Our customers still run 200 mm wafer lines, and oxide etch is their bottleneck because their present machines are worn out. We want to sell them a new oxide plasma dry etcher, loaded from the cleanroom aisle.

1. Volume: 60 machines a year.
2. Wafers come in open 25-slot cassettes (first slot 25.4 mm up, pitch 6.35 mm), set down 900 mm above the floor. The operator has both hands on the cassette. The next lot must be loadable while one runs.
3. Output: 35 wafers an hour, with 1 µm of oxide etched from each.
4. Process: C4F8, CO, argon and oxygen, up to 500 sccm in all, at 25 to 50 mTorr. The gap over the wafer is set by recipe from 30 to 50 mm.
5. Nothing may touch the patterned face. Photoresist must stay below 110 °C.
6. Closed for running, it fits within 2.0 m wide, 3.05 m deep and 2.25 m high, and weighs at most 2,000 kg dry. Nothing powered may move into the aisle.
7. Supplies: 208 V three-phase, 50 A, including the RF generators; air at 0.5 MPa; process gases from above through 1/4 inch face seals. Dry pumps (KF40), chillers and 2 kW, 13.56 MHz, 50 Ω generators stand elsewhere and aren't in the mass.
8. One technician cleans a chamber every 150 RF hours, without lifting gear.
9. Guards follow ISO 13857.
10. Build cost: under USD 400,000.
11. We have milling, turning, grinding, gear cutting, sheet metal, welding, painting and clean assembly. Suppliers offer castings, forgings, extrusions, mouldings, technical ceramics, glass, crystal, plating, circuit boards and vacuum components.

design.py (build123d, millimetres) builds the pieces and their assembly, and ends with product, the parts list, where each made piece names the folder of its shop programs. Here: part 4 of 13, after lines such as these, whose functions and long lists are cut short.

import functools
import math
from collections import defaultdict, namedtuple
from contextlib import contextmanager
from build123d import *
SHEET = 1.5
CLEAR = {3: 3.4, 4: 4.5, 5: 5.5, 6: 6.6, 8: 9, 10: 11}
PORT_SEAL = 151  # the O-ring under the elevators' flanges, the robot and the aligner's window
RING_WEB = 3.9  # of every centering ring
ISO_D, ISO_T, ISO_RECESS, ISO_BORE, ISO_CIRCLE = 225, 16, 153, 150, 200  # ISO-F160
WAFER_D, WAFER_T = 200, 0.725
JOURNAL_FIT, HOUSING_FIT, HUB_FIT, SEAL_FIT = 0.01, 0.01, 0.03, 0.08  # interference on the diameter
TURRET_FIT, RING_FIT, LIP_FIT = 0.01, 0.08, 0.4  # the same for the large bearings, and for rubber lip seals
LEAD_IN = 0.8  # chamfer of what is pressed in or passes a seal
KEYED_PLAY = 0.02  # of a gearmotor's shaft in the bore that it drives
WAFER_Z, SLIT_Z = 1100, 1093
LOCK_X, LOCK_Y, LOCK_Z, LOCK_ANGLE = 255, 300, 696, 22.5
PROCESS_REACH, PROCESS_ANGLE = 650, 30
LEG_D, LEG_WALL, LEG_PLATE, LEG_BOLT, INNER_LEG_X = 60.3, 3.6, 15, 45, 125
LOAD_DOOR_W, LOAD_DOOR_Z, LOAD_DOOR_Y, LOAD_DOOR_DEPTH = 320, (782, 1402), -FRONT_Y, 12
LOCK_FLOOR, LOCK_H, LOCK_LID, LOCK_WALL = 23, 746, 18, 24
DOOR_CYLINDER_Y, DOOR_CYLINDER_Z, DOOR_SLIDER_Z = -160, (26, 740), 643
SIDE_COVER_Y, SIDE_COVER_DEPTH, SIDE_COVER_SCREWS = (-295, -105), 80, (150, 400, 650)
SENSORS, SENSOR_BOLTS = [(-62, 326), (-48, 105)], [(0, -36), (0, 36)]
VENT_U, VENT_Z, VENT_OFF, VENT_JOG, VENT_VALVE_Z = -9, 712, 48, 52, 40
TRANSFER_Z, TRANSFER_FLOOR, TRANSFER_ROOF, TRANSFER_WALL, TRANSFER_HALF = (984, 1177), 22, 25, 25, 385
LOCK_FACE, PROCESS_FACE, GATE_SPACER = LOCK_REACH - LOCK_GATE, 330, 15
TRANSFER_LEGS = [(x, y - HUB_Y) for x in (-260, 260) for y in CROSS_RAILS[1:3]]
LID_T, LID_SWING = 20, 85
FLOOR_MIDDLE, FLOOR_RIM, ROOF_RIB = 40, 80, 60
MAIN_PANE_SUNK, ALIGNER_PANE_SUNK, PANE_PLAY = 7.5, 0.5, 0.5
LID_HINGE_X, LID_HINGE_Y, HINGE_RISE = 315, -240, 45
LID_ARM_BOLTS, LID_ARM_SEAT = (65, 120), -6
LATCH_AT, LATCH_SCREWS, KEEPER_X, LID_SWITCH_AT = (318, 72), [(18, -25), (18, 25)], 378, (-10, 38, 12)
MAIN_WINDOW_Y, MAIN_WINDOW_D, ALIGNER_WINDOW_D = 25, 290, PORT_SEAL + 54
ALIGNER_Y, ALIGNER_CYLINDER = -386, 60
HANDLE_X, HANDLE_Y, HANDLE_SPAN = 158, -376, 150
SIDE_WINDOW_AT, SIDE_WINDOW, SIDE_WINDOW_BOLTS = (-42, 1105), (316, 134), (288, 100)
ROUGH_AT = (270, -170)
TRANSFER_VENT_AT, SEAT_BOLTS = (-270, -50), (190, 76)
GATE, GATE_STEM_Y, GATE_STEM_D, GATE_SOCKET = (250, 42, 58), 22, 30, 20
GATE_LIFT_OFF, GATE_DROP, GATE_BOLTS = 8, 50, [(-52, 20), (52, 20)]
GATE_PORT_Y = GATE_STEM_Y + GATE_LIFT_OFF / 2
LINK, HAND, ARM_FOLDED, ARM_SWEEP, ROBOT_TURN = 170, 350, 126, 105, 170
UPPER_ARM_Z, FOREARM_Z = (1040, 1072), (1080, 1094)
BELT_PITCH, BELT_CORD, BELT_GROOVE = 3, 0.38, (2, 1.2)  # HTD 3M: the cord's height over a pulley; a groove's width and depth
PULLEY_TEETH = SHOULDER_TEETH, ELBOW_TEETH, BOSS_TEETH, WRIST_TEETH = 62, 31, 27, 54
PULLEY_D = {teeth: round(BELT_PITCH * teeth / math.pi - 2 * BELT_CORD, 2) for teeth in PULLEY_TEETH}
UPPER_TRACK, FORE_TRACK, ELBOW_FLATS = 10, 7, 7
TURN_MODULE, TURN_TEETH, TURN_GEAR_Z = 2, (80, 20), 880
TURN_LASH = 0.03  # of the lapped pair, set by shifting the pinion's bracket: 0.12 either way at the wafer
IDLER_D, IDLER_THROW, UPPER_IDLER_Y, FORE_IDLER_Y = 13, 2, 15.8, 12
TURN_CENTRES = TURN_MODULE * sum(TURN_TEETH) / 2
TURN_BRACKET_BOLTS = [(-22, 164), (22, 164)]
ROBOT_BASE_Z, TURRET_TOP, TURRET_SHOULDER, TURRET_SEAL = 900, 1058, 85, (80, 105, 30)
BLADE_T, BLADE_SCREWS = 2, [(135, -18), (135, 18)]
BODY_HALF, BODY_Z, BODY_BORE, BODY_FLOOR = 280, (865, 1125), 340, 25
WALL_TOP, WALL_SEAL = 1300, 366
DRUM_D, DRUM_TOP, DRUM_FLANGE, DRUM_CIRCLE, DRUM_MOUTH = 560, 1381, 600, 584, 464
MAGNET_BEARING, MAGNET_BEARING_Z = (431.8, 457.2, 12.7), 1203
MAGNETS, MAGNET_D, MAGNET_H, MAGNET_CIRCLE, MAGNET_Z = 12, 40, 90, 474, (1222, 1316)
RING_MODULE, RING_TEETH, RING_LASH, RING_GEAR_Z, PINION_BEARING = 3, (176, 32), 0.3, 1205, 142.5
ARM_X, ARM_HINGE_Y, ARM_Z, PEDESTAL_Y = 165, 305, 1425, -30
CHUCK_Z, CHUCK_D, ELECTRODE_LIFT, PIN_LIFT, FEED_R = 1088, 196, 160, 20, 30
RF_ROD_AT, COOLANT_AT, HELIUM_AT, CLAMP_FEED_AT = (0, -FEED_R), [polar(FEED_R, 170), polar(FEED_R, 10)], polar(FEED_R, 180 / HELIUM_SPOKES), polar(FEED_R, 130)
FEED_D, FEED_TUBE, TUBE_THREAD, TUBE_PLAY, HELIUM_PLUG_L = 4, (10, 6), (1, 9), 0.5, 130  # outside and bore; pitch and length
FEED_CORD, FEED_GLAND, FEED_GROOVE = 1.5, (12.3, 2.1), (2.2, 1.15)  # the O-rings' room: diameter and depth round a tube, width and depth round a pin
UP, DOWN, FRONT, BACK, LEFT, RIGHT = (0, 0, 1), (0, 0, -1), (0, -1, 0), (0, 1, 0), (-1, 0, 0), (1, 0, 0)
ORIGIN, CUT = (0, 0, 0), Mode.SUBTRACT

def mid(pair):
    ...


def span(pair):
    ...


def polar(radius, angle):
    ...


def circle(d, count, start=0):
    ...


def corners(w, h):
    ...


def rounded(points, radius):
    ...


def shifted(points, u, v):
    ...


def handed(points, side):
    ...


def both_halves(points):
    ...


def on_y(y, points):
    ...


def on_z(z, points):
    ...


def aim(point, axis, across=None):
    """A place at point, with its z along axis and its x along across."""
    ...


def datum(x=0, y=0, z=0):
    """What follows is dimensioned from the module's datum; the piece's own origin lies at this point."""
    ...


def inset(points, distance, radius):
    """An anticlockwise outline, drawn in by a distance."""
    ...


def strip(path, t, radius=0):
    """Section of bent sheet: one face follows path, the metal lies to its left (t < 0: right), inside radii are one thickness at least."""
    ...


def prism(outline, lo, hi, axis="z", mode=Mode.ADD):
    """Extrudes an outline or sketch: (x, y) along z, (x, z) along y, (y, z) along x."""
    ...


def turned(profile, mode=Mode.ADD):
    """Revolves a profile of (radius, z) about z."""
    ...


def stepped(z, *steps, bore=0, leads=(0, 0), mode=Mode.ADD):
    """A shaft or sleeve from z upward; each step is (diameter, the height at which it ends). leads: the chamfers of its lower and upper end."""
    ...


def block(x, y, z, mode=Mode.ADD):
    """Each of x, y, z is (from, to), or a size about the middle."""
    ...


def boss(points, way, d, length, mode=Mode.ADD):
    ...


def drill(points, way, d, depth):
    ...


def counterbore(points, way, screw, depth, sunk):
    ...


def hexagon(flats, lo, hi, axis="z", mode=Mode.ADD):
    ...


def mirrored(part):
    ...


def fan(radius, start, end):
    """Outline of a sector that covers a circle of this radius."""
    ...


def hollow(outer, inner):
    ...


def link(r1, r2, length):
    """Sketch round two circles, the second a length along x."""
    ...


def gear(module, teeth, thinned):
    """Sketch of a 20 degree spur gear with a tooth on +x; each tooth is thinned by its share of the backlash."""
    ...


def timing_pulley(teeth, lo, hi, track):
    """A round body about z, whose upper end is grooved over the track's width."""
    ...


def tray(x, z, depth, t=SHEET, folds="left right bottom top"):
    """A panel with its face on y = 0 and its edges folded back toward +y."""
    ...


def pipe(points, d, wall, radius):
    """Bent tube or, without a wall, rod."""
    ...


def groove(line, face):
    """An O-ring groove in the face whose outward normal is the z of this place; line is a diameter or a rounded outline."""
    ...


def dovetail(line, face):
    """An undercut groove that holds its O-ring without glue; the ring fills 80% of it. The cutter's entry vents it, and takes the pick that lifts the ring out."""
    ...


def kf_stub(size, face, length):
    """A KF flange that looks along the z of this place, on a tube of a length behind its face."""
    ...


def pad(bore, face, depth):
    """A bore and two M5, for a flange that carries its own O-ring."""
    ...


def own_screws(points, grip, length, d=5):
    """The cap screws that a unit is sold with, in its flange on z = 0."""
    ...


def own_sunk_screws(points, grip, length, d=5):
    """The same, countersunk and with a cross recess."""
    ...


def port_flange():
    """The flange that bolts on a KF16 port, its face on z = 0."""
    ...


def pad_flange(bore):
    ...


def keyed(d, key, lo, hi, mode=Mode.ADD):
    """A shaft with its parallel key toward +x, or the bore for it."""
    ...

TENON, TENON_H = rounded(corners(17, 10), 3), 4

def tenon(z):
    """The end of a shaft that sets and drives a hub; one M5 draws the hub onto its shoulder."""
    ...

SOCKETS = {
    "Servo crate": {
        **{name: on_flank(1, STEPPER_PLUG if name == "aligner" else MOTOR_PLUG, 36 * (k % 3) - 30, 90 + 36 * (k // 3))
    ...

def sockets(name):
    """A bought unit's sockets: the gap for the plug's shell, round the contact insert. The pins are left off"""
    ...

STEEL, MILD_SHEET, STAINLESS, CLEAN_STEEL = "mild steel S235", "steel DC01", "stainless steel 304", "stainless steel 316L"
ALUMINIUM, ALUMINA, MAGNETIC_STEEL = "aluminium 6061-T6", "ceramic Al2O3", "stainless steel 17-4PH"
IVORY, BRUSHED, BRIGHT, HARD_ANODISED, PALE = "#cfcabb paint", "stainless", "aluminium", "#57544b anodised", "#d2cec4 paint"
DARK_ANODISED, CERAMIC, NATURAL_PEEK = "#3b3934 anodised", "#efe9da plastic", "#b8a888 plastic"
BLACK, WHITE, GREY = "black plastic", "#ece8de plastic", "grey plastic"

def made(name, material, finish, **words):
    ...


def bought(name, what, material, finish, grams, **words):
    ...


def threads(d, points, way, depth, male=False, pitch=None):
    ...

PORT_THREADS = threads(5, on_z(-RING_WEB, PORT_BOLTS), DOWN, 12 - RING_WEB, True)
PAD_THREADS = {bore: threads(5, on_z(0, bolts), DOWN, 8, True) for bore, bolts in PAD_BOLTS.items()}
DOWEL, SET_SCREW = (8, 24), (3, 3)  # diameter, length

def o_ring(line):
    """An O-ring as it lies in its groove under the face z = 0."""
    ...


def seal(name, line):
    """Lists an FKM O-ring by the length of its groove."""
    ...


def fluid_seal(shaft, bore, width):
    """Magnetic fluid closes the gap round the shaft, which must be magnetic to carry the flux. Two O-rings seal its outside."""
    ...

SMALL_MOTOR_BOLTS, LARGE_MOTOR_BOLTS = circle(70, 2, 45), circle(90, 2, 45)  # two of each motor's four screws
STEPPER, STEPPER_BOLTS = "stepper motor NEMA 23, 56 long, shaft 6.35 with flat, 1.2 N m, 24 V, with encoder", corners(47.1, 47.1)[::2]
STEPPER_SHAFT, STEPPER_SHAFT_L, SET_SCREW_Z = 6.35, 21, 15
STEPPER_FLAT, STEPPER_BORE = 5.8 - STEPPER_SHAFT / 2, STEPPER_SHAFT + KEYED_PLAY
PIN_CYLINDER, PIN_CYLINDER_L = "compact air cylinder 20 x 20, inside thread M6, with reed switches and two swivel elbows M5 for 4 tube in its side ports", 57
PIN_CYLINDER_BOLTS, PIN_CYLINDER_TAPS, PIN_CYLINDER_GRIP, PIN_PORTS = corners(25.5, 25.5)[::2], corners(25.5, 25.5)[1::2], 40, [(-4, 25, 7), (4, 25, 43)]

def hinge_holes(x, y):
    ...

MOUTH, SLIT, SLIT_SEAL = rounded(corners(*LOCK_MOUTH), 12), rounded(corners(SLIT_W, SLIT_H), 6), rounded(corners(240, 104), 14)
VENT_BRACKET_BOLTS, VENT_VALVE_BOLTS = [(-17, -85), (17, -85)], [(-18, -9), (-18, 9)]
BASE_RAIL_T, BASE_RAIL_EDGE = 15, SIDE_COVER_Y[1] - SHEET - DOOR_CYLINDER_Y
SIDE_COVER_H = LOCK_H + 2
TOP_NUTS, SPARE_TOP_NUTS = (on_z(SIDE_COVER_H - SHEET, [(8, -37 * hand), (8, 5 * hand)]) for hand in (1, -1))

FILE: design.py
@made("Load door", STAINLESS, BRUSHED)
def make_load_door():
    with BuildPart() as door:
        tray((-LOAD_DOOR_W / 2, LOAD_DOOR_W / 2), (0, span(LOAD_DOOR_Z)), LOAD_DOOR_DEPTH)
    return door.part


@made("Right drive cover", STAINLESS, BRUSHED)
def make_right_drive_cover():
    """Its face on y = 0; x runs toward the rear of the machine."""
    with BuildPart() as cover:
        tray(SIDE_COVER_Y, (0, SIDE_COVER_H), SIDE_COVER_DEPTH, folds="right top")
        drill([(SIDE_COVER_Y[1], SIDE_COVER_DEPTH - BASE_RAIL_T / 2, z) for z in SIDE_COVER_SCREWS], LEFT, CLEAR[4], SHEET)
        prism(shifted(rounded(corners(22, 40), 10), DOOR_CYLINDER_Y, 42), LOCK_H, SIDE_COVER_H, mode=CUT)  # reaches the cushion screw
        drill([(DOOR_CYLINDER_Y + y, SIDE_COVER_DEPTH - x, z) for x, y, z in TOP_NUTS], UP, CLEAR[4], SHEET)
    return cover.part


@made("Left drive cover", STAINLESS, BRUSHED)
def make_left_drive_cover():
    return mirrored(make_right_drive_cover())


SENSOR_COVER, SENSOR_FLANGE, SENSOR_SCREWS = (80, 100, 62), (108, 6), [(28, 29), (-28, -29)]
SENSOR_FACE = SENSOR_FLANGE[1] + SENSOR_COVER[2]


@bought("Wafer counter", "sender of a through-beam wafer-mapping laser, window on a 22 spigot with O-ring, flange with two captive screws M5, with plug, 24 V", "aluminium", BRIGHT, 280,
        threads=threads(3, on_z(SENSOR_FACE - SHEET, SENSOR_SCREWS), DOWN, 9) + threads(5, on_z(0, SENSOR_BOLTS), DOWN, 10, True))
def make_wafer_counter():
    with BuildPart() as sensor:
        stepped(-22, (21.95, 0), SENSOR_FLANGE, leads=(LEAD_IN, 0))
        block((-SENSOR_FLANGE[0], -SENSOR_COVER[0] / 2), SENSOR_FLANGE[0], (0, SENSOR_FLANGE[1]), CUT)
        block(36, 40, (0, 50))
        block((0, 66), 11, (25, 45))  # plug
        block((41, 47), 16, (22, 48))
        boss(on_z(0, SENSOR_SCREWS), UP, 8, SENSOR_FACE - SHEET)
        drill(on_z(SENSOR_FACE - SHEET, SENSOR_SCREWS), DOWN, 3, 9)
        own_screws(SENSOR_BOLTS, SENSOR_FLANGE[1], 16)
    return sensor.part


RECEIVER_L = 40


@bought("Beam receiver", "receiver of a through-beam wafer-mapping laser, screw-in M16, window 10, O-ring under its head, 24 V", STAINLESS, BRUSHED, 85, threads=threads(16, [ORIGIN], DOWN, 20, True))
def make_beam_receiver():
    """It stands in the opposite wall, on its sender's axis."""
    with BuildPart() as receiver:
        stepped(-20, (16, 0), (18, RECEIVER_L), leads=(LEAD_IN, 2))
        hexagon(24, 0, 8)
        drill([(0, 0, -20)], UP, 10, 1)
        sockets("Beam receiver")
    return receiver.part


@made("Sensor cover", STAINLESS, BRUSHED)
def make_sensor_cover():
    w, h, depth = SENSOR_COVER
    with BuildPart() as cover:
        tray((-w / 2, w / 2), (-h / 2, h / 2), depth)
        drill(on_y(0, SENSOR_SCREWS), BACK, CLEAR[3], SHEET)
        block((w / 2 - SHEET, w / 2), (22, depth), 12, CUT)
    return cover.part


VENT_D, VENT_WALL, VENT_BEND, VENT_NUT = 9.5, 1, 15, 52
VENT_PATH = [ORIGIN, (0, 0, -50), (VENT_JOG, 0, -36), (VENT_JOG, 0, VENT_VALVE_Z + 40 + VENT_NUT - VENT_Z)]


@bought("Vent elbow", "vent diffuser on a KF16 port flange with six screws M5, with face-seal elbow 3/8", CLEAN_STEEL, BRUSHED, 355, threads=PORT_THREADS)
def make_vent_elbow():
    out = VENT_OFF - RING_WEB
    with BuildPart() as elbow:
        port_flange()
        block(50, 2, (5, 8), CUT)  # the seam between the clamp's halves
        stepped(5, (20, 12), (16, 18), (22, 25), (19, 26), (22, 30), (14, out))
        with Locations(aim((0, 9, out), FRONT, RIGHT)):
            prism(rounded(corners(18, 18), 3), 9, 28)
            turned([(0, 0), (9, 0, 7), (9, 9), (0, 9)])  # the knee
            stepped(28, (14, 32), (19, 9 + VENT_NUT))
            for nut in ((34, VENT_NUT - 2), (VENT_NUT, 9 + VENT_NUT)):
                hexagon(20, *nut)
            drill([(0, 0, 5)], UP, 7.5, VENT_NUT + 4)
        drill([ORIGIN], UP, 7.5, out)
    return elbow.part


@made("Vent pipe", CLEAN_STEEL, BRUSHED)
def make_vent_pipe():
    with BuildPart() as tube:
        pipe(VENT_PATH, VENT_D, VENT_WALL, VENT_BEND)
    return tube.part


@made("Vent bracket", STAINLESS, BRUSHED)
def make_vent_bracket():
    with BuildPart() as plate:
        prism(both_halves([(28, -96, 3), (28, -74, 3), (12, -74, 2), (12, -66), (26, -48), (26, -6, 2)]), 0, 2)
        drill([ORIGIN], UP, 51, 2)
        drill(on_z(0, VENT_BRACKET_BOLTS), UP, CLEAR[5], 2)
    return plate.part


@bought("Vent valve", "two-stage nitrogen vent valve 3/8, air to open, foot with two screws M5", CLEAN_STEEL, BRUSHED, 640, threads=threads(5, on_z(0, VENT_VALVE_BOLTS), DOWN, 10, True))
def make_vent_valve():
    """Its foot on the wall z = 0, the passage along y, the actuator toward +x."""
    with BuildPart() as valve:
        block(48, 32, (0, 6))
        block(24, 32, (0, VENT_OFF + 16))
        with Locations(aim((0, 0, VENT_OFF), RIGHT)):
            hexagon(26, 12, 30)
            turned([(0, 30), (24, 30), (24, 74, 2), (0, 74)])
        with Locations(aim((0, 0, VENT_OFF), BACK, RIGHT)):
            stepped(-40, (14, 40))
            for z in ((-40, -22), (22, 40)):
                hexagon(19, *z)
            drill([(0, 0, -40)], UP, 7.5, 80)
        own_screws(VENT_VALVE_BOLTS, 6, 16)
    return valve.part


@bought("Roughing valve", "soft-start angle valve 40, flange with O-ring and two screws M5, air to open", STAINLESS, BRUSHED, 1020, threads=PAD_THREADS[40])
def make_roughing_valve():
    """The seat on the wall z = 0, the KF40 outlet toward -y."""
    with BuildPart() as valve:
        pad_flange(40)
        stepped(8, (44.5, 38), (50, 95), (46, 98), (50, 160))
        kf_stub(40, aim((0, -65, 65), FRONT), 62)
        drill([ORIGIN], UP, 40, 88)
        drill([(0, 0, 65)], FRONT, 38, 30)
    return valve.part


# ---------------------------------------------------------------- transfer chamber

def on_lock_face(x, within=0):
    c, s = polar(1, LOCK_ANGLE)
    return x, (x * s - LOCK_FACE + within) / c


def on_process_face(x, within=0):
    c, s = polar(1, PROCESS_ANGLE)
    return x, (PROCESS_FACE - within - x * s) / c


TRANSFER_PLAN = both_halves([on_lock_face(55), on_lock_face(TRANSFER_HALF), (TRANSFER_HALF, 125), on_process_face(338), on_process_face(30)])
ALIGNER_LID = both_halves([on_lock_face(50, 5), on_lock_face(374, 5), (336, -271)])
MAIN_LID = both_halves([(352, -212), (352, 120), on_process_face(330, 6), on_process_face(28, 6)])
ALIGNER_LID_BOLTS, MAIN_LID_HOLES = inset(ALIGNER_LID, 12, 0), [(x, y) for x, y, _ in inset(MAIN_LID, 11, 0) if y < 0 or y > 150]
FLOOR_SEAL, ALIGNER_SEAL, MAIN_SEAL = inset(TRANSFER_PLAN, 19, 26), inset(ALIGNER_LID, 22, 26), inset(MAIN_LID, 21, 26)
FLOOR_BOLTS = [p for k, p in enumerate(inset(TRANSFER_PLAN, 9, 0)) if k not in (3, 4, 6, 9)]  # one serves two corners that lie close together
STATIONS = {"right lock": (LOCK_ANGLE, LOCK_FACE), "left lock": (-LOCK_ANGLE, LOCK_FACE), "right chamber": (180 - PROCESS_ANGLE, PROCESS_FACE), "left chamber": (PROCESS_ANGLE - 180, PROCESS_FACE)}
ROBOT_BOLTS = circle(170, 4, 45)
NOTCH_SENSOR_Y, NOTCH_SENSOR_BOLTS = ALIGNER_Y - WAFER_D / 2 - 16, [(-18, 0), (18, 0)]
KEEPER_X_SPAN, KEEPER_SCREWS = (-17, 7), [(0, -25), (0, 25)]
KEEPER_BOLTS = shifted(KEEPER_SCREWS, KEEPER_X, LATCH_AT[1])
SIDE_PORT, SIDE_SEAL = rounded(corners(232, 50), 22), rounded(corners(256, 78), 24)
GATE_SEAL = rounded(corners(238, 45), 12)


def station(name):
    """On the inner wall at a slit, on the floor's level: y toward the robot."""
    angle, face = STATIONS[name]
    return Rot(0, 0, angle) * Pos(0, TRANSFER_WALL - face, 0)


def side_wall(side):
    return aim((side * TRANSFER_HALF, *SIDE_WINDOW_AT), (side, 0, 0), (0, side, 0))


@made("Transfer body", ALUMINIUM, HARD_ANODISED)
def make_transfer_body():
    """A rib between the two openings bears the lids' edges: 41 N a millimetre, 40 MPa."""
    bottom, top = TRANSFER_Z[0] + TRANSFER_FLOOR, TRANSFER_Z[1]  # the floor is a plate of its own
    with BuildPart() as body, datum(z=bottom):
        prism(rounded(TRANSFER_PLAN, 3), bottom, top)
        chamfer(body.faces().sort_by(Axis.Z)[-1].edges(), 2)
        room = inset(TRANSFER_PLAN, TRANSFER_WALL, 20)
        front, rear = ((TRANSFER_HALF - TRANSFER_WALL, y, 20) for y in (ALIGNER_SEAL[2][1], MAIN_SEAL[0][1]))
        prism(room, bottom, top - ROOF_RIB, mode=CUT)
        for half in ([*room[:2], front], [rear, *room[2:5]]):
            prism(both_halves(half), bottom, top - TRANSFER_ROOF, mode=CUT)
        for line in (ALIGNER_SEAL, MAIN_SEAL):
            prism(inset(line, 6, 20), bottom, top, mode=CUT)
            groove(line, Pos(0, 0, top))
        for name in STATIONS:
            with Locations(station(name) * aim((0, -TRANSFER_WALL, SLIT_Z), FRONT, RIGHT)):
                prism(SLIT, -TRANSFER_WALL, 0, mode=CUT)
                drill(on_z(0, corners(*SEAT_BOLTS)), DOWN, CLEAR[6], TRANSFER_WALL)
                groove(SLIT_SEAL, Pos())
        with Locations(side_wall(1), side_wall(-1)):
            prism(SIDE_PORT, -TRANSFER_WALL, 0, mode=CUT)
            drill(on_z(0, corners(*SIDE_WINDOW_BOLTS)), DOWN, 8, 17)
            groove(SIDE_SEAL, Pos())
        drill(on_z(bottom, FLOOR_BOLTS), UP, 6, 16)
        drill(on_z(top, ALIGNER_LID_BOLTS + hinge_holes(LID_HINGE_X, LID_HINGE_Y)), DOWN, 6, 16)
        drill(on_z(top, KEEPER_BOLTS), DOWN, 5, 14)
        drill(on_z(top, both_halves([(368, -253), (368, 10)])), DOWN, 16, 20)  # for lifting eyes
    return body.part


@made("Transfer floor", ALUMINIUM, HARD_ANODISED)
def make_transfer_floor():
    """Inside the gates it is thicker, so that the air lifts the robot by less than 0.5."""
    with BuildPart() as floor:
        prism(rounded(TRANSFER_PLAN, 3), 0, TRANSFER_FLOOR)
        prism(inset(TRANSFER_PLAN, FLOOR_RIM, 20), 0, FLOOR_MIDDLE)
        groove(FLOOR_SEAL, Pos(0, 0, TRANSFER_FLOOR))
        counterbore(on_z(0, FLOOR_BOLTS), UP, 6, TRANSFER_FLOOR, 9)
        with Locations(*[station(name) * Pos(0, GATE_PORT_Y, 0) for name in STATIONS]):
            drill([ORIGIN], UP, GATE_STEM_D + GATE_LIFT_OFF + 2, TRANSFER_FLOOR)
            drill(on_z(0, GATE_BOLTS), UP, 8, 18)
        with Locations((*TRANSFER_VENT_AT, 0)):
            stepped(0, (16, 22), (7.5, FLOOR_MIDDLE), mode=CUT)
        drill([ORIGIN], UP, 90, FLOOR_MIDDLE)
        drill(on_z(0, ROBOT_BOLTS + TURN_BRACKET_BOLTS), UP, 6, 15)
        drill(on_z(0, shifted(TRANSFER_LEGS, 0, LEG_BOLT)), UP, 10, 18)
        with Locations((0, ALIGNER_Y, 0)):
            drill([ORIGIN], UP, 22, FLOOR_MIDDLE)
            drill(on_z(0, shifted(handed(PIN_CYLINDER_BOLTS, -1), 0, ALIGNER_CYLINDER)), UP, 5, 13)
        drill(on_z(TRANSFER_FLOOR, shifted(NOTCH_SENSOR_BOLTS, 0, NOTCH_SENSOR_Y)), DOWN, 5, 13)
        drill([(0, NOTCH_SENSOR_Y, 0)], UP, 12, TRANSFER_FLOOR)
        pad(40, aim((*ROUGH_AT, 0), DOWN, RIGHT), FLOOR_MIDDLE)
        pad(16, aim((-ROUGH_AT[0], ROUGH_AT[1], 0), DOWN, RIGHT), FLOOR_MIDDLE)
    return floor.part


def window_bolts(d):
    return circle(d - 20, 6, 30)


def transfer_lid(plan, window_y, window_d, sunk):
    with BuildPart() as lid:
        prism(rounded(plan, 14), 0, LID_T)
        chamfer(lid.faces().sort_by(Axis.Z)[-1].edges(), 3)
        with Locations((0, window_y, LID_T)):
            drill([ORIGIN], DOWN, window_d - 70, LID_T)
            drill([(0, 0, -sunk)], UP, window_d - 36, LID_T)
            stepped(-sunk - PANE_PLAY, (window_d - 36, 0), bore=window_d - 54, mode=CUT)  # the pane's rim stays free when the lid dishes
            groove(window_d - 54, Pos(0, 0, -sunk))
            drill(on_z(0, window_bolts(window_d)), DOWN, 5, 12)
    return lid.part


HANDLE_BOLTS = [(0, -HANDLE_SPAN / 2), (0, HANDLE_SPAN / 2)]


@made("Aligner lid", ALUMINIUM, HARD_ANODISED)
def make_aligner_lid():
    plate = transfer_lid(ALIGNER_LID, ALIGNER_Y, ALIGNER_WINDOW_D, ALIGNER_PANE_SUNK)
    with BuildPart() as lid:
        add(plate)
        counterbore(on_z(LID_T, ALIGNER_LID_BOLTS), DOWN, 6, LID_T, 7)
        drill(on_z(LID_T, both_halves(shifted(HANDLE_BOLTS, HANDLE_X, HANDLE_Y))), DOWN, 5, 12)
    return lid.part


@made("Transfer lid", ALUMINIUM, HARD_ANODISED)
def make_transfer_lid():
    plate = transfer_lid(MAIN_LID, MAIN_WINDOW_Y, MAIN_WINDOW_D, MAIN_PANE_SUNK)
    with BuildPart() as lid:
        add(plate)
        counterbore(on_z(LID_T, MAIN_LID_HOLES), DOWN, 6, LID_T, 7)  # for shipping screws
        drill(on_z(LID_T, both_halves([(LID_HINGE_X, LID_HINGE_Y + y) for y in LID_ARM_BOLTS])), DOWN, 8, 15)
        drill(on_z(LID_T, shifted(LATCH_SCREWS, *LATCH_AT)), DOWN, 5, 12)
    return lid.part


def window_ring(d):
    with BuildPart() as ring:
        r = d / 2
        turned([(r, 0), (r, 16), (r - 2, 18), (r - 22, 18), (r - 28, 14), (r - 28, 12), (r - 18, 12), (r - 18, 0)])
        counterbore(on_z(18, window_bolts(d)), DOWN, 5, 18, 9)
    return ring.part


def window_pane(d, sunk):
    """The air holds it on its O-ring, clear of the ring's lip, and stresses it to 5 MPa at most."""
    with BuildPart() as pane:
        stepped(0, (d - 37, 12 + sunk - PANE_PLAY))
    return pane.part


@made("Aligner window ring", ALUMINIUM, BRIGHT)
def make_aligner_window_ring():
    return window_ring(ALIGNER_WINDOW_D)


@made("Transfer window ring", ALUMINIUM, BRIGHT)
def make_transfer_window_ring():
    return window_ring(MAIN_WINDOW_D)


@made("Aligner window", "borosilicate glass 3.3", "clear")
def make_aligner_window():
    return window_pane(ALIGNER_WINDOW_D, ALIGNER_PANE_SUNK)


@made("Transfer window", "borosilicate glass 3.3", "clear")
def make_transfer_window():
    return window_pane(MAIN_WINDOW_D, MAIN_PANE_SUNK)


@made("Side window", "acrylic", "clear")
def make_side_window():
    with BuildPart() as pane:
        prism(rounded(corners(*SIDE_WINDOW), 10), 0, 15)
        drill(on_z(0, corners(*SIDE_WINDOW_BOLTS)), UP, CLEAR[8], 15)
    return pane.part


@made("Side window frame", STAINLESS, BRUSHED)
def make_side_window_frame():
    with BuildPart() as frame:
        prism(hollow(rounded(corners(*SIDE_WINDOW), 10), rounded(corners(262, 92), 16)), 0, 3)
        drill(on_z(0, corners(*SIDE_WINDOW_BOLTS) + corners(SIDE_WINDOW_BOLTS[0], 44)), UP, CLEAR[8], 3)
    return frame.part


@bought("Lid handle", "bar handle 150 centres, 40 high, screwed from above", "aluminium", BRIGHT, 90)
def make_lid_handle():
    with BuildPart() as handle:
        boss(on_z(0, HANDLE_BOLTS), UP, 15, 40)
        prism(rounded(corners(13, HANDLE_SPAN), 1), 31, 40)
        counterbore(on_z(40, HANDLE_BOLTS), DOWN, 5, 40, 24)
    return handle.part


def hinge_arm(outline, bolts, seat):
    """Origin on the hinge's axis; its underside is 25 lower. seat: the height of the screws' heads."""
    prism(outline, -10, 10, "x")
    with Locations(aim(ORIGIN, RIGHT, BACK)):
        keyed(16, 5, -10, 10, CUT)
    counterbore([(0, y, 25) for y in bolts], DOWN, 8, 50, 25 - seat)


@made("Transfer lid arm", ALUMINIUM, "#6f685c anodised")
def make_transfer_lid_arm():
    with BuildPart() as arm:
        hinge_arm([(140, -25), (140, 18, 3), (-18, 18, 3), (-18, -25, 10)], LID_ARM_BOLTS, LID_ARM_SEAT)
    return arm.part


LATCH, LATCH_SWING, LATCH_BLOCK_H = "cam-lever door fastener, 150 lever, quarter turn, with two screws M5", 90, 30


@bought("Latch base", LATCH, STAINLESS, "chrome", 170, threads=threads(5, on_z(0, LATCH_SCREWS), DOWN, 8, True))
def make_latch_base():
    """A bridge on two flat feet."""
    with BuildPart() as base:
        prism(shifted(rounded(corners(24, 72), 3), 18, 0), 0, 6)
        prism(both_halves([(17, 0), (17, 6), (12, 12, 3)]), -8, 30, "x")
        stepped(0, (24, 16))
        prism(fan(14, -30, 30 + LATCH_SWING), 12, 16, mode=CUT)
        stepped(0, (10, 21.1), (14, 23))
        own_sunk_screws(LATCH_SCREWS, 6, 14)
    return base.part

@bought("Latch lever", LATCH, STAINLESS, "chrome", 200)
def make_latch_lever():
    with BuildPart() as lever:
        prism([(-14, 16.1), (40, 16.1, 20), (130, 22, 2), (130, 30, 3), (36, 29, 20), (-14, 27, 6)], -10, 10, "x")
        prism(both_halves([(10, -14, 8), (10, 40), (7, 130, 4)]), 16, 31, mode=Mode.INTERSECT)
        prism(fan(10, -30, 30), 12.1, 17)
        prism(both_halves([(7, 16.1), (7, 20), (1.5, 22)]), 0, 58, "x")  # the tongue's ramps draw the lid down
        stepped(12, (10.1, 21), (14.2, 23.1), mode=CUT)
        drill([(-10, 5 * k - 4, 27.8 + 0.2 * k) for k in range(8)], RIGHT, 3, 20)  # ribs
    return lever.part


@made("Latch block", ALUMINIUM, HARD_ANODISED)
def make_latch_block():
    with BuildPart() as riser:
        block(KEEPER_X_SPAN, 76, (0, LATCH_BLOCK_H))
        drill(on_z(0, KEEPER_SCREWS), UP, CLEAR[5], LATCH_BLOCK_H)
        drill([LID_SWITCH_AT], FRONT, 4, 10)
    return riser.part


@bought("Lid switch", "flat inductive safety switch 24 V, factor 1: range 4 on aluminium as on steel, stud M4", "PA6", BLACK, 12, threads=threads(4, [ORIGIN], FRONT, 7, True))
def make_lid_switch():
    """It looks to +y, at what it must find shut."""
    with BuildPart() as switch:
        prism(rounded(corners(28, 12), 2), 0, 9, "y")
        boss([ORIGIN], FRONT, 4, 7)
    return switch.part


@bought("Latch keeper", "bridge keeper for a cam-lever door fastener, with two screws M5 x 45", STAINLESS, "chrome", 75, threads=threads(5, on_z(-LATCH_BLOCK_H, KEEPER_SCREWS), DOWN, 11, True))
def make_latch_keeper():
    """The tongue swings in under its arch."""
    crown = LID_T + 22 - LATCH_BLOCK_H
    with BuildPart() as keeper:
        prism(both_halves([(37, 0), (37, 4, 2), (19.5, 4), (17, crown + 3.5, 4)]), *KEEPER_X_SPAN, "x")
        prism(both_halves([(16, 0), (14.5, crown, 1)]), *KEEPER_X_SPAN, "x", CUT)
        prism([(KEEPER_X_SPAN[0], 0), (-1, 0), (-1, 24), (KEEPER_X_SPAN[0], 24)], 5, crown, mode=CUT)
        own_sunk_screws(KEEPER_SCREWS, 4, 45)
    return keeper.part


GATE_PLACE = aim(ORIGIN, FRONT, RIGHT)


@made("Gate", ALUMINIUM, HARD_ANODISED)
def make_gate():
    """It is pressed square onto the chamber's polished wall, metal to metal, which squeezes its seal 23%. It draws clear before it drops, so nothing rubs."""
    w, t, h = GATE
    with BuildPart() as gate:
        prism(rounded(corners(w, h), 12), 0, t, "y")
        dovetail(GATE_SEAL, GATE_PLACE)
        drill([(0, GATE_STEM_Y, -h / 2)], UP, GATE_STEM_D, GATE_SOCKET)
        counterbore([(0, GATE_STEM_Y, h / 2)], DOWN, 6, h, h / 2)
    return gate.part


GATE_CYLINDER = f"L-motion air actuator, bore 50, stroke {GATE_DROP}, then {GATE_LIFT_OFF} across by a 3:1 cam that locks shut; bellows-sealed stem, flange with O-ring and two screws, reed switches"
GATE_STEM, GATE_SLIDE, GATE_SLIDE_Z = SLIT_Z - GATE[2] / 2 + GATE_SOCKET - TRANSFER_Z[0], 60, (-56, -16)
GATE_SLOT = rounded(corners(GATE_STEM_D + 1, GATE_STEM_D + GATE_LIFT_OFF + 1), GATE_STEM_D / 2)


@bought("Gate cylinder", GATE_CYLINDER, "aluminium", BRIGHT, 1150, threads=threads(8, on_z(0, GATE_BOLTS), UP, 14, True))
def make_gate_cylinder():
    with BuildPart() as body:
        prism(rounded(corners(124, 70), 5), -16, 0)
        prism(rounded(corners(80, 70), 5), -110, 0)
        block(GATE_SLIDE + 0.1, GATE_SLIDE + 0.1, (GATE_SLIDE_Z[0] - GATE_DROP, GATE_SLIDE_Z[1]), CUT)
        prism(GATE_SLOT, GATE_SLIDE_Z[1], 0, mode=CUT)
        with Locations(Rot(0, 180, 0)):
            own_screws(GATE_BOLTS, 16, 30, 8)
        boss([SOCKETS["Gate cylinder"][""].at], FRONT, 11, 5)
        sockets("Gate cylinder")
    return body.part


@bought("Gate cylinder slide", GATE_CYLINDER, "steel C45", "steel", 700)
def make_gate_cylinder_slide():
    with BuildPart() as slide:
        block(GATE_SLIDE, GATE_SLIDE, GATE_SLIDE_Z)
        block(40.1, 44 + GATE_LIFT_OFF, (-46.05, -25.95), CUT)
        prism(GATE_SLOT, -26, GATE_SLIDE_Z[1], mode=CUT)
    return slide.part


@bought("Gate cylinder rod", GATE_CYLINDER, STAINLESS, BRUSHED, 980, threads=threads(6, [(0, 0, GATE_STEM)], DOWN, 19))
def make_gate_cylinder_rod():
    """Seal and air together, 2,400 N, bend it to 120 MPa."""
    with BuildPart() as rod:
        block(40, 44, (-46, -26))
        stepped(-26, (GATE_STEM_D - KEYED_PLAY, GATE_STEM), leads=(0, LEAD_IN))
        drill([(0, 0, GATE_STEM)], DOWN, 6, 19)
    return rod.part


@bought("Transfer vent valve", "two-stage nitrogen vent and purge valve with diffuser, M16 with O-ring, air to open", CLEAN_STEEL, BRUSHED, 610, threads=threads(16, [ORIGIN], DOWN, 16, True))
def make_transfer_vent_valve():
    with BuildPart() as valve:
        stepped(-16, (16, 0), (28, 50), (48, 94), leads=(LEAD_IN, 2))
        hexagon(30, 0, 10)
        boss([(0, 0, 30)], RIGHT, 14, 36)
        drill([(0, 0, -16)], UP, 7.5, 50)
        drill([(0, 0, 30)], RIGHT, 6, 36)
    return valve.part


@seal("Floor seal", FLOOR_SEAL)
def make_floor_seal():
    return o_ring(FLOOR_SEAL)


@seal("Aligner lid seal", ALIGNER_SEAL)
def make_aligner_lid_seal():
    return o_ring(ALIGNER_SEAL)


@seal("Transfer lid seal", MAIN_SEAL)
def make_transfer_lid_seal():
    return o_ring(MAIN_SEAL)


@seal("Slit seal", SLIT_SEAL)
def make_slit_seal():
    return o_ring(SLIT_SEAL)


@seal("Gate seal", GATE_SEAL)
def make_gate_seal():
    return o_ring(GATE_SEAL)


@seal("Side window seal", SIDE_SEAL)
def make_side_window_seal():
    return o_ring(SIDE_SEAL)


@seal("Transfer window seal", MAIN_WINDOW_D - 54)
def make_transfer_window_seal():
    return o_ring(MAIN_WINDOW_D - 54)


# ---------------------------------------------------------------- robot and aligner

TURRET_BOLTS, IDLER_X = circle(61, 3, 15), LINK / 2 + IDLER_THROW
UPPER_COVER_SCREWS, FORE_COVER_SCREWS = [(-38, 0), (LINK + 23, 0)], [(-18, 0), (115, 26.6)]  # no head enters a slit
TURRET_JOURNAL, TURRET_SEAT = 80 + TURRET_FIT, 100 - TURRET_FIT
TURRET_BEARINGS, TURRET_COLLAR = (10, 40), (50, 53)  # above the base's underside: the shoulder between the bearings, and the collar over them
ELBOW_Z, ELBOW_BEARING_Z, FOREARM_WEB = TURRET_TOP - UPPER_TRACK, UPPER_ARM_Z[1] - 5, 5.6


@made("Robot base", ALUMINIUM, BRIGHT)
def make_robot_base():
    top = TRANSFER_Z[0] - ROBOT_BASE_Z
    with BuildPart() as base:
        stepped(0, (124, top - 14), (186, top))
        stepped(0, (TURRET_SEAT, TURRET_BEARINGS[0]), (94, TURRET_BEARINGS[1]), (TURRET_SEAT, top - TURRET_SEAL[2]), (TURRET_SEAL[1], top), leads=(LEAD_IN, LEAD_IN), mode=CUT)
        groove(PORT_SEAL, Pos(0, 0, top))
        drill(on_z(top, ROBOT_BOLTS), DOWN, CLEAR[6], 14)
    return base.part


@made("Turret", MAGNETIC_STEEL, BRUSHED)
def make_turret():
    """Its collar and the turn gear's hub draw the two bearings against the base's shoulder."""
    collar, neck = [ROBOT_BASE_Z + z for z in TURRET_COLLAR], UPPER_ARM_Z[0] - 10
    with BuildPart() as turret, datum(z=ROBOT_BASE_Z):
        stepped(ROBOT_BASE_Z, (TURRET_JOURNAL, collar[0]), (TURRET_SHOULDER, collar[1]), (TURRET_JOURNAL, neck), leads=(LEAD_IN, LEAD_IN))
        timing_pulley(SHOULDER_TEETH, neck, TURRET_TOP, UPPER_TRACK)
        stepped(ROBOT_BASE_Z, (42 - HOUSING_FIT, 942), (38, 1026), (42 - HOUSING_FIT, TURRET_TOP), leads=(LEAD_IN, LEAD_IN), mode=CUT)
        drill(on_z(ROBOT_BASE_Z, TURRET_BOLTS), UP, 5, 14)
    return turret.part


@bought("Turret seal", "magnetic-fluid seal cartridge 80 x 105 x 30, with two FKM O-rings on its outside", STAINLESS, BRUSHED, 660)
def make_turret_seal():
    return fluid_seal(*TURRET_SEAL)


@bought("Reach seal", "magnetic-fluid seal cartridge 20 x 42 x 20, with two FKM O-rings on its outside", STAINLESS, BRUSHED, 140)
def make_reach_seal():
    return fluid_seal(20, 42, 19.5)


@made("Turn gear", "steel C45", "steel")
def make_turn_gear():
    with BuildPart() as wheel:
        prism(gear(TURN_MODULE, TURN_TEETH[0], TURN_LASH / 2), 0, 16)
        stepped(16, (TURRET_SHOULDER, 20))
        stepped(0, (50, 4), (32, 20), mode=CUT)
        counterbore(on_z(0, TURRET_BOLTS), UP, 5, 20, 6)
        drill(on_z(0, SMALL_MOTOR_BOLTS), UP, 5, 13)
    return wheel.part


@made("Turn pinion", "steel C45", "steel")
def make_turn_pinion():
    with BuildPart() as pinion:
        prism(gear(TURN_MODULE, TURN_TEETH[1], TURN_LASH / 2), 0, 25)
        keyed(16 - HUB_FIT, 5, 0, 25, CUT)
    return pinion.part


TURN_MOTOR_Z, GEAR_GUARD_Z = TURN_GEAR_Z - 12, TURN_GEAR_Z - 15


@made("Turn bracket", ALUMINIUM, BRIGHT)
def make_turn_bracket():
    top = TRANSFER_Z[0] - TURN_MOTOR_Z
    with BuildPart() as bracket:
        prism([(-33, 0), (52, 0), (52, top - 14, 4), (76, top - 14), (76, top), (36, top), (36, 10, 4), (-33, 10)], -35, 35, "x")
        drill([ORIGIN], UP, 50, 10)
        drill(on_z(0, SMALL_MOTOR_BOLTS), UP, 5, 10)
        drill(on_z(top, shifted(TURN_BRACKET_BOLTS, 0, -TURN_CENTRES)), DOWN, CLEAR[6], 14)
    return bracket.part


@made("Gear guard", STAINLESS, BRUSHED)
def make_gear_guard():
    """A pan round gear and pinion. It hangs on the bracket's screws, and both motors pass through its floor."""
    half, back, wall, top = 90, TURN_CENTRES + 55, 60, TRANSFER_Z[0] - 14 - SHEET - GEAR_GUARD_Z
    with BuildPart() as guard:
        prism(strip(both_halves([(half, wall), (half, 0)]), -SHEET), 2 * SHEET - half, back - 2 * SHEET, "y")
        prism(strip([(-half, wall), (-half, 0), (back, 0), (back, top), (back + 21, top)], SHEET), 2 * SHEET - half, half - 2 * SHEET, "x")
        prism(both_halves([(47, -47, 40), (47, TURN_CENTRES + 42, 10)]), 0, SHEET, mode=CUT)
        drill(on_z(top, TURN_BRACKET_BOLTS), UP, CLEAR[6], SHEET)
    return guard.part


REACH_SHAFT_Z = (TURN_GEAR_Z + 6, UPPER_ARM_Z[1] - 6)


@made("Reach shaft", MAGNETIC_STEEL, BRUSHED)
def make_reach_shaft():
    with BuildPart() as shaft:
        stepped(0, (27, 44), (20 + JOURNAL_FIT, span(REACH_SHAFT_Z)), leads=(0, LEAD_IN))
        keyed(16, 5, 0, 31, CUT)
        tenon(span(REACH_SHAFT_Z))
    return shaft.part


@made("Upper arm", ALUMINIUM, BRIGHT)
def make_upper_arm():
    top, crown = span(UPPER_ARM_Z), FOREARM_Z[1] - 6 - UPPER_ARM_Z[0]
    with BuildPart() as arm:
        prism(link(42, 27, LINK), 0, top)
        prism(link(34, 19, LINK), 0, TURRET_TOP - UPPER_ARM_Z[0], mode=CUT)
        drill([ORIGIN], UP, 64, top - 6)
        drill([(LINK, 0, 0)], UP, 36, top - 6)
        with Locations((LINK, 0, 0)):
            timing_pulley(BOSS_TEETH, top, crown, FORE_TRACK)  # the forearm's belt runs on it
            stepped(top - 6, (17, ELBOW_BEARING_Z - UPPER_ARM_Z[0]), (19 - HOUSING_FIT, crown), mode=CUT)
        prism(TENON, top - 6, top - 6 + TENON_H, mode=CUT)
        drill([ORIGIN], UP, CLEAR[5], top)
        drill([(IDLER_X, UPPER_IDLER_Y, 0)], UP, 4, top)
        drill(on_z(0, UPPER_COVER_SCREWS), UP, 3, 8)
    return arm.part


@made("Forearm", ALUMINIUM, BRIGHT)
def make_forearm():
    top = span(FOREARM_Z)
    with BuildPart() as arm:
        prism(link(22, 34, LINK), 0, top)
        prism(link(14.5, 27, LINK), 0, top - FOREARM_WEB, mode=CUT)
        prism(rounded(corners(14, ELBOW_FLATS), 3), 0, top - 1.5, mode=CUT)
        drill([ORIGIN], UP, CLEAR[4], top)
        with Locations((LINK, 0, 0)):
            stepped(0, (28, top - 5), (31 - HOUSING_FIT, top), mode=CUT)
        drill([(IDLER_X, FORE_IDLER_Y, 0)], UP, 4, top)
        drill(on_z(0, FORE_COVER_SCREWS), UP, 3, 8)
    return arm.part


def arm_cover(r1, r2, hole, screws):
    with BuildPart() as cover:
        prism(link(r1, r2, LINK), -1, 0)
        drill([ORIGIN], DOWN, hole, 1)
        drill(on_z(0, screws), DOWN, CLEAR[3], 1)
    return cover.part


@made("Upper arm cover", STAINLESS, BRUSHED)
def make_upper_arm_cover():
    return arm_cover(42, 27, 61, UPPER_COVER_SCREWS)


@made("Forearm cover", STAINLESS, BRUSHED)
def make_forearm_cover():
    return arm_cover(22, 34, 27, FORE_COVER_SCREWS)


@made("Elbow pulley", STAINLESS, BRUSHED)
def make_elbow_pulley():
    """The belt runs between its flange and the ends of the turret's grooves."""
    top = FOREARM_Z[1] - 1.5 - ELBOW_Z
    with BuildPart() as pulley:
        timing_pulley(ELBOW_TEETH, 0, UPPER_TRACK, UPPER_TRACK)
        stepped(UPPER_TRACK, (33, UPPER_TRACK + 2), (12.5, ELBOW_BEARING_Z - ELBOW_Z), (10 + JOURNAL_FIT, top))
        for side in (1, -1):
            block(12, (side * ELBOW_FLATS / 2, side * 6), (top - 4.3, top), CUT)
        drill([(0, 0, top)], DOWN, 4, 9)
    return pulley.part


@made("Wrist pulley", STAINLESS, BRUSHED)
def make_wrist_pulley():
    with BuildPart() as pulley:
        timing_pulley(WRIST_TEETH, 0, FORE_TRACK, FORE_TRACK)
        stepped(FORE_TRACK, (23, 8), (20 + JOURNAL_FIT, 13.5))
        tenon(13.5)
    return pulley.part


def belt_line(r1, r2, idler_y, idler_r):
    """Sketch round two pulleys and, on the side toward +y, inside an idler midway between them."""
    first, second, idler = Vector(0, 0), Vector(LINK, 0), Vector(LINK / 2, idler_y)
    rise, slack = math.degrees(math.atan2(idler_y, LINK / 2)), -math.degrees(math.acos((r1 - r2) / LINK))
    near, far = (rise + math.degrees(math.acos((r + idler_r) / idler.length)) for r in (r1, r2))
    wraps = [(first, r1, (near, 180, slack)), (second, r2, (slack, 0, 180 - far)), (idler, -idler_r, (180 - far, mid((near, 180 - far)), near))]
    arcs = [[centre + Vector(*polar(r, angle)) for angle in angles] for centre, r, angles in wraps]
    with BuildSketch() as sketch:
        with BuildLine():
            for arc, following in zip(arcs, arcs[1:] + arcs[:1]):
                ThreePointArc(*arc)
                Line(arc[-1], following[0])
        make_face()
    return sketch.sketch


def belt(near, far, width, idler_y):
    """Round pulleys of so many teeth, with the idler on its back; its own teeth are drawn on the free runs."""
    r1, r2, (tooth, height) = PULLEY_D[near] / 2, PULLEY_D[far] / 2, BELT_GROOVE
    back, face, roots = (belt_line(r1 + t, r2 + t, idler_y, IDLER_D / 2 + 1 - t) for t in (1, 0, tooth / 2 - height))
    runs = roots.edges().filter_by(GeomType.LINE)
    with BuildPart() as loop:
        prism(hollow(back, face), 0, width)
        boss([run @ (s / run.length) for run in runs for s in range(15, int(run.length) - 12, BELT_PITCH)], UP, tooth, width)
    return loop.part


@bought("Belt idler", f"eccentric belt tensioner, ball-bearing roller {IDLER_D} x 7, throw {IDLER_THROW}, locking stud M4, vacuum grease", STAINLESS, BRUSHED, 7, threads=threads(4, [ORIGIN], UP, 5, True))
def make_belt_idler():
    """Swung out, it leaves the belt 0.6 slack to go onto its second pulley. It is set and locked from above, through its hollow stud."""
    with BuildPart() as idler:
        stepped(-0.5, (7, 0), (4, 5))
        boss([(-IDLER_THROW, 0, -0.5)], DOWN, IDLER_D, 7)
        hexagon(2, 2, 5, mode=CUT)
    return idler.part


@bought("Upper arm belt", "timing belt HTD 483-3M-9, vacuum grade", "rubber FKM", "black rubber", 11)
def make_upper_arm_belt():
    return belt(SHOULDER_TEETH, ELBOW_TEETH, UPPER_TRACK - 1, UPPER_IDLER_Y)


@bought("Forearm belt", "timing belt HTD 465-3M-6, vacuum grade", "rubber FKM", "black rubber", 7)
def make_forearm_belt():
    return belt(BOSS_TEETH, WRIST_TEETH, FORE_TRACK - 1, FORE_IDLER_Y)


HAND_Z = FOREARM_Z[1] + 0.5


@made("Hand", ALUMINIUM, BRIGHT)
def make_hand():
    step = WAFER_Z - BLADE_T - HAND_Z
    with BuildPart() as hand:
        prism([(-20, -20, 18), (150, -30, 3), (150, 30, 3), (-20, 20, 18)], 0, 6)
        block((120, 150), 60, (step, 6), CUT)
        prism(TENON, 0, TENON_H, mode=CUT)
        drill([ORIGIN], UP, CLEAR[5], 6)
        drill(on_z(0, BLADE_SCREWS), UP, 3, step)
    return hand.part


@made("Blade", ALUMINA, CERAMIC)
def make_blade():
    half = [(120, 30, 3), (220, 30, 20), (270, 55, 20), (HAND + 70, 55, 5), (HAND + 70, 37, 5), (HAND - 42, 37, 30)]
    with BuildPart() as blade:
        prism([(x, -y, r) for x, y, r in half] + half[::-1], 0, BLADE_T)
        drill(on_z(0, BLADE_SCREWS), UP, CLEAR[3], BLADE_T)
    return blade.part


ALIGNER_PLATE_Z = TRANSFER_Z[0] - PIN_CYLINDER_L - PIN_LIFT - 12
SPINDLE_Z = (ALIGNER_PLATE_Z + 9, CHUCK_Z - 8)


@bought("Aligner gland", "sliding and turning vacuum gland M22 for a 10 shaft, with O-ring", STAINLESS, BRUSHED, 260, threads=threads(22, [ORIGIN], UP, 22, True))
def make_aligner_gland():
    with BuildPart() as gland:
        stepped(-40, (30, 0), (22, 22))
        hexagon(36, -10, 0)
        drill([(0, 0, 22)], DOWN, 10.1, 62)
    return gland.part


@made("Aligner spindle", STAINLESS, BRUSHED)
def make_aligner_spindle():
    with BuildPart() as spindle:
        stepped(0, (10, span(SPINDLE_Z)))
        drill([ORIGIN], UP, STEPPER_BORE, 15)
        drill([(0, 0, ALIGNER_PLATE_Z + SET_SCREW_Z - SPINDLE_Z[0])], RIGHT, SET_SCREW[0], 5)
        drill([(0, 0, span(SPINDLE_Z))], DOWN, 4, 11)
    return spindle.part


@made("Aligner chuck", ALUMINIUM, BRIGHT)
def make_aligner_chuck():
    with BuildPart() as chuck:
        stepped(-16, (20, -6), (60, 0))
        stepped(-16, (10, -8), (CLEAR[4], -6), (10, -1), (48, 0), mode=CUT)
    return chuck.part


@made("Aligner plate", ALUMINIUM, BRIGHT)
def make_aligner_plate():
    with BuildPart() as plate:
        prism(rounded([(-30, -30), (30, -30), (30, ALIGNER_CYLINDER + 15), (-30, ALIGNER_CYLINDER + 15)], 4), 0, 6)
        drill([ORIGIN], UP, 38.2, 6)
        drill(on_z(0, STEPPER_BOLTS), UP, 4, 6)
        drill([(0, ALIGNER_CYLINDER, 0)], UP, CLEAR[6], 6)
    return plate.part


@bought("Notch sensor", "through-beam line sensor for a wafer's edge, vacuum grade, with O-ring feed-through and two screws M5, 24 V", "aluminium", "black anodised", 190,
        threads=threads(5, on_z(0, NOTCH_SENSOR_BOLTS), DOWN, 10, True))
def make_notch_sensor():
    with BuildPart() as sensor:
        block(50, 16, (0, 6))
        boss([ORIGIN], DOWN, 11.7, TRANSFER_FLOOR + 12)
        prism([(-8, 0), (8, 0), (8, 66), (30, 66), (30, 80), (8, 80), (8, 112), (30, 112), (30, 126), (-8, 126)], -9, 9, "x")
        own_screws(NOTCH_SENSOR_BOLTS, 6, 16)
        sockets("Notch sensor")
    return sensor.part


# ---------------------------------------------------------------- process chamber

SNOUT_FACE = PROCESS_REACH - PROCESS_FACE - GATE_SPACER
TUNNEL = rounded(corners(230, 46), 13)
TOWARD_GATE = Rot(0, 0, -PROCESS_ANGLE)  # its -y points at the robot
RING_BOLTS, WALL_BOLTS, RETAINER_BOLTS = circle(510, 3, 90), circle(398, 3, 30), circle(500, 3, 180 / MAGNETS)
DRUM_BOLTS, TRIM_RING_BOLTS = circle(DRUM_CIRCLE, 12)[1:], circle(516, 3, 45)
ISO_BOLTS, THROTTLE_BOLTS = circle(ISO_CIRCLE, 8, 22.5), corners(168, 168)
ELECTRODE_FLANGE_BOLTS, POST_BOLTS = circle(156, 3, 30), circle(88, 3, 90)
INSULATOR_BOLTS, ELECTRODE_BOLTS = circle(255, 3), circle(110, 3, 90)
PINS, PIN_SOCKET, FEED_TUBES, FEED_BOLTS = circle(2 * FEED_R, 3, 90), (3.05, 6), [*COOLANT_AT, HELIUM_AT], circle(30, 3, 30)
FEED_SEAL = mid((FEED_TUBE[0], FEED_GLAND[0]))
HINGE_STAND_Z, HINGE_STAND_T, HINGE_STAND_BOLTS = (1030, ARM_Z - HINGE_RISE), 16, both_halves([(160, 1047), (160, 1102)])
VALVE_FOOT_BOLTS, PEDESTAL_BOLTS, PEDESTAL_FEET, DUCT_BOLTS = [(0, -24), (0, 24)], (0,), (42, 62), [(-32, 0), (32, 0)]
SHOWER_BOLTS, SHOWER_RINGS, BACKING_T, SHOWER_T = circle(260, 3, 90), {40: 6, 90: 12, 140: 18, 190: 24}, 20, 5
LID_SCREW_AT, LID_LOOP, LID_TUBE, LID_BEND = (0, -193), [(-62, 135), (-62, -95), (62, -95), (62, 135)], (8, 1), 20
BEARING_SHOULDER, WALL_FLANGE_T, WALL_GRIP = 439, 20, 15
BODY_PILOT, WALL_PILOT, PILOT_H, PILOT_PLAY = 352, 418, 3, 0.3  # they centre ring and wall on the electrode
RING_JOURNAL, RING_SEAT = MAGNET_BEARING[0] - 0.2, MAGNET_BEARING[1] - RING_FIT  # at 60 C the journal grows 0.41: a cold bearing keeps 0.11 of its clearance
RING_SEAT_H = round(MAGNET_BEARING_Z + MAGNET_BEARING[2] - RING_GEAR_Z, 1)
VIEWPORT_Y, VIEWPORT_Z = BODY_BORE / 2 + 19, WALL_TOP - 38  # level with the plasma


def outer_wall(side, y, z):
    return aim((side * BODY_HALF, y, z), (side, 0, 0), (0, side, 0))
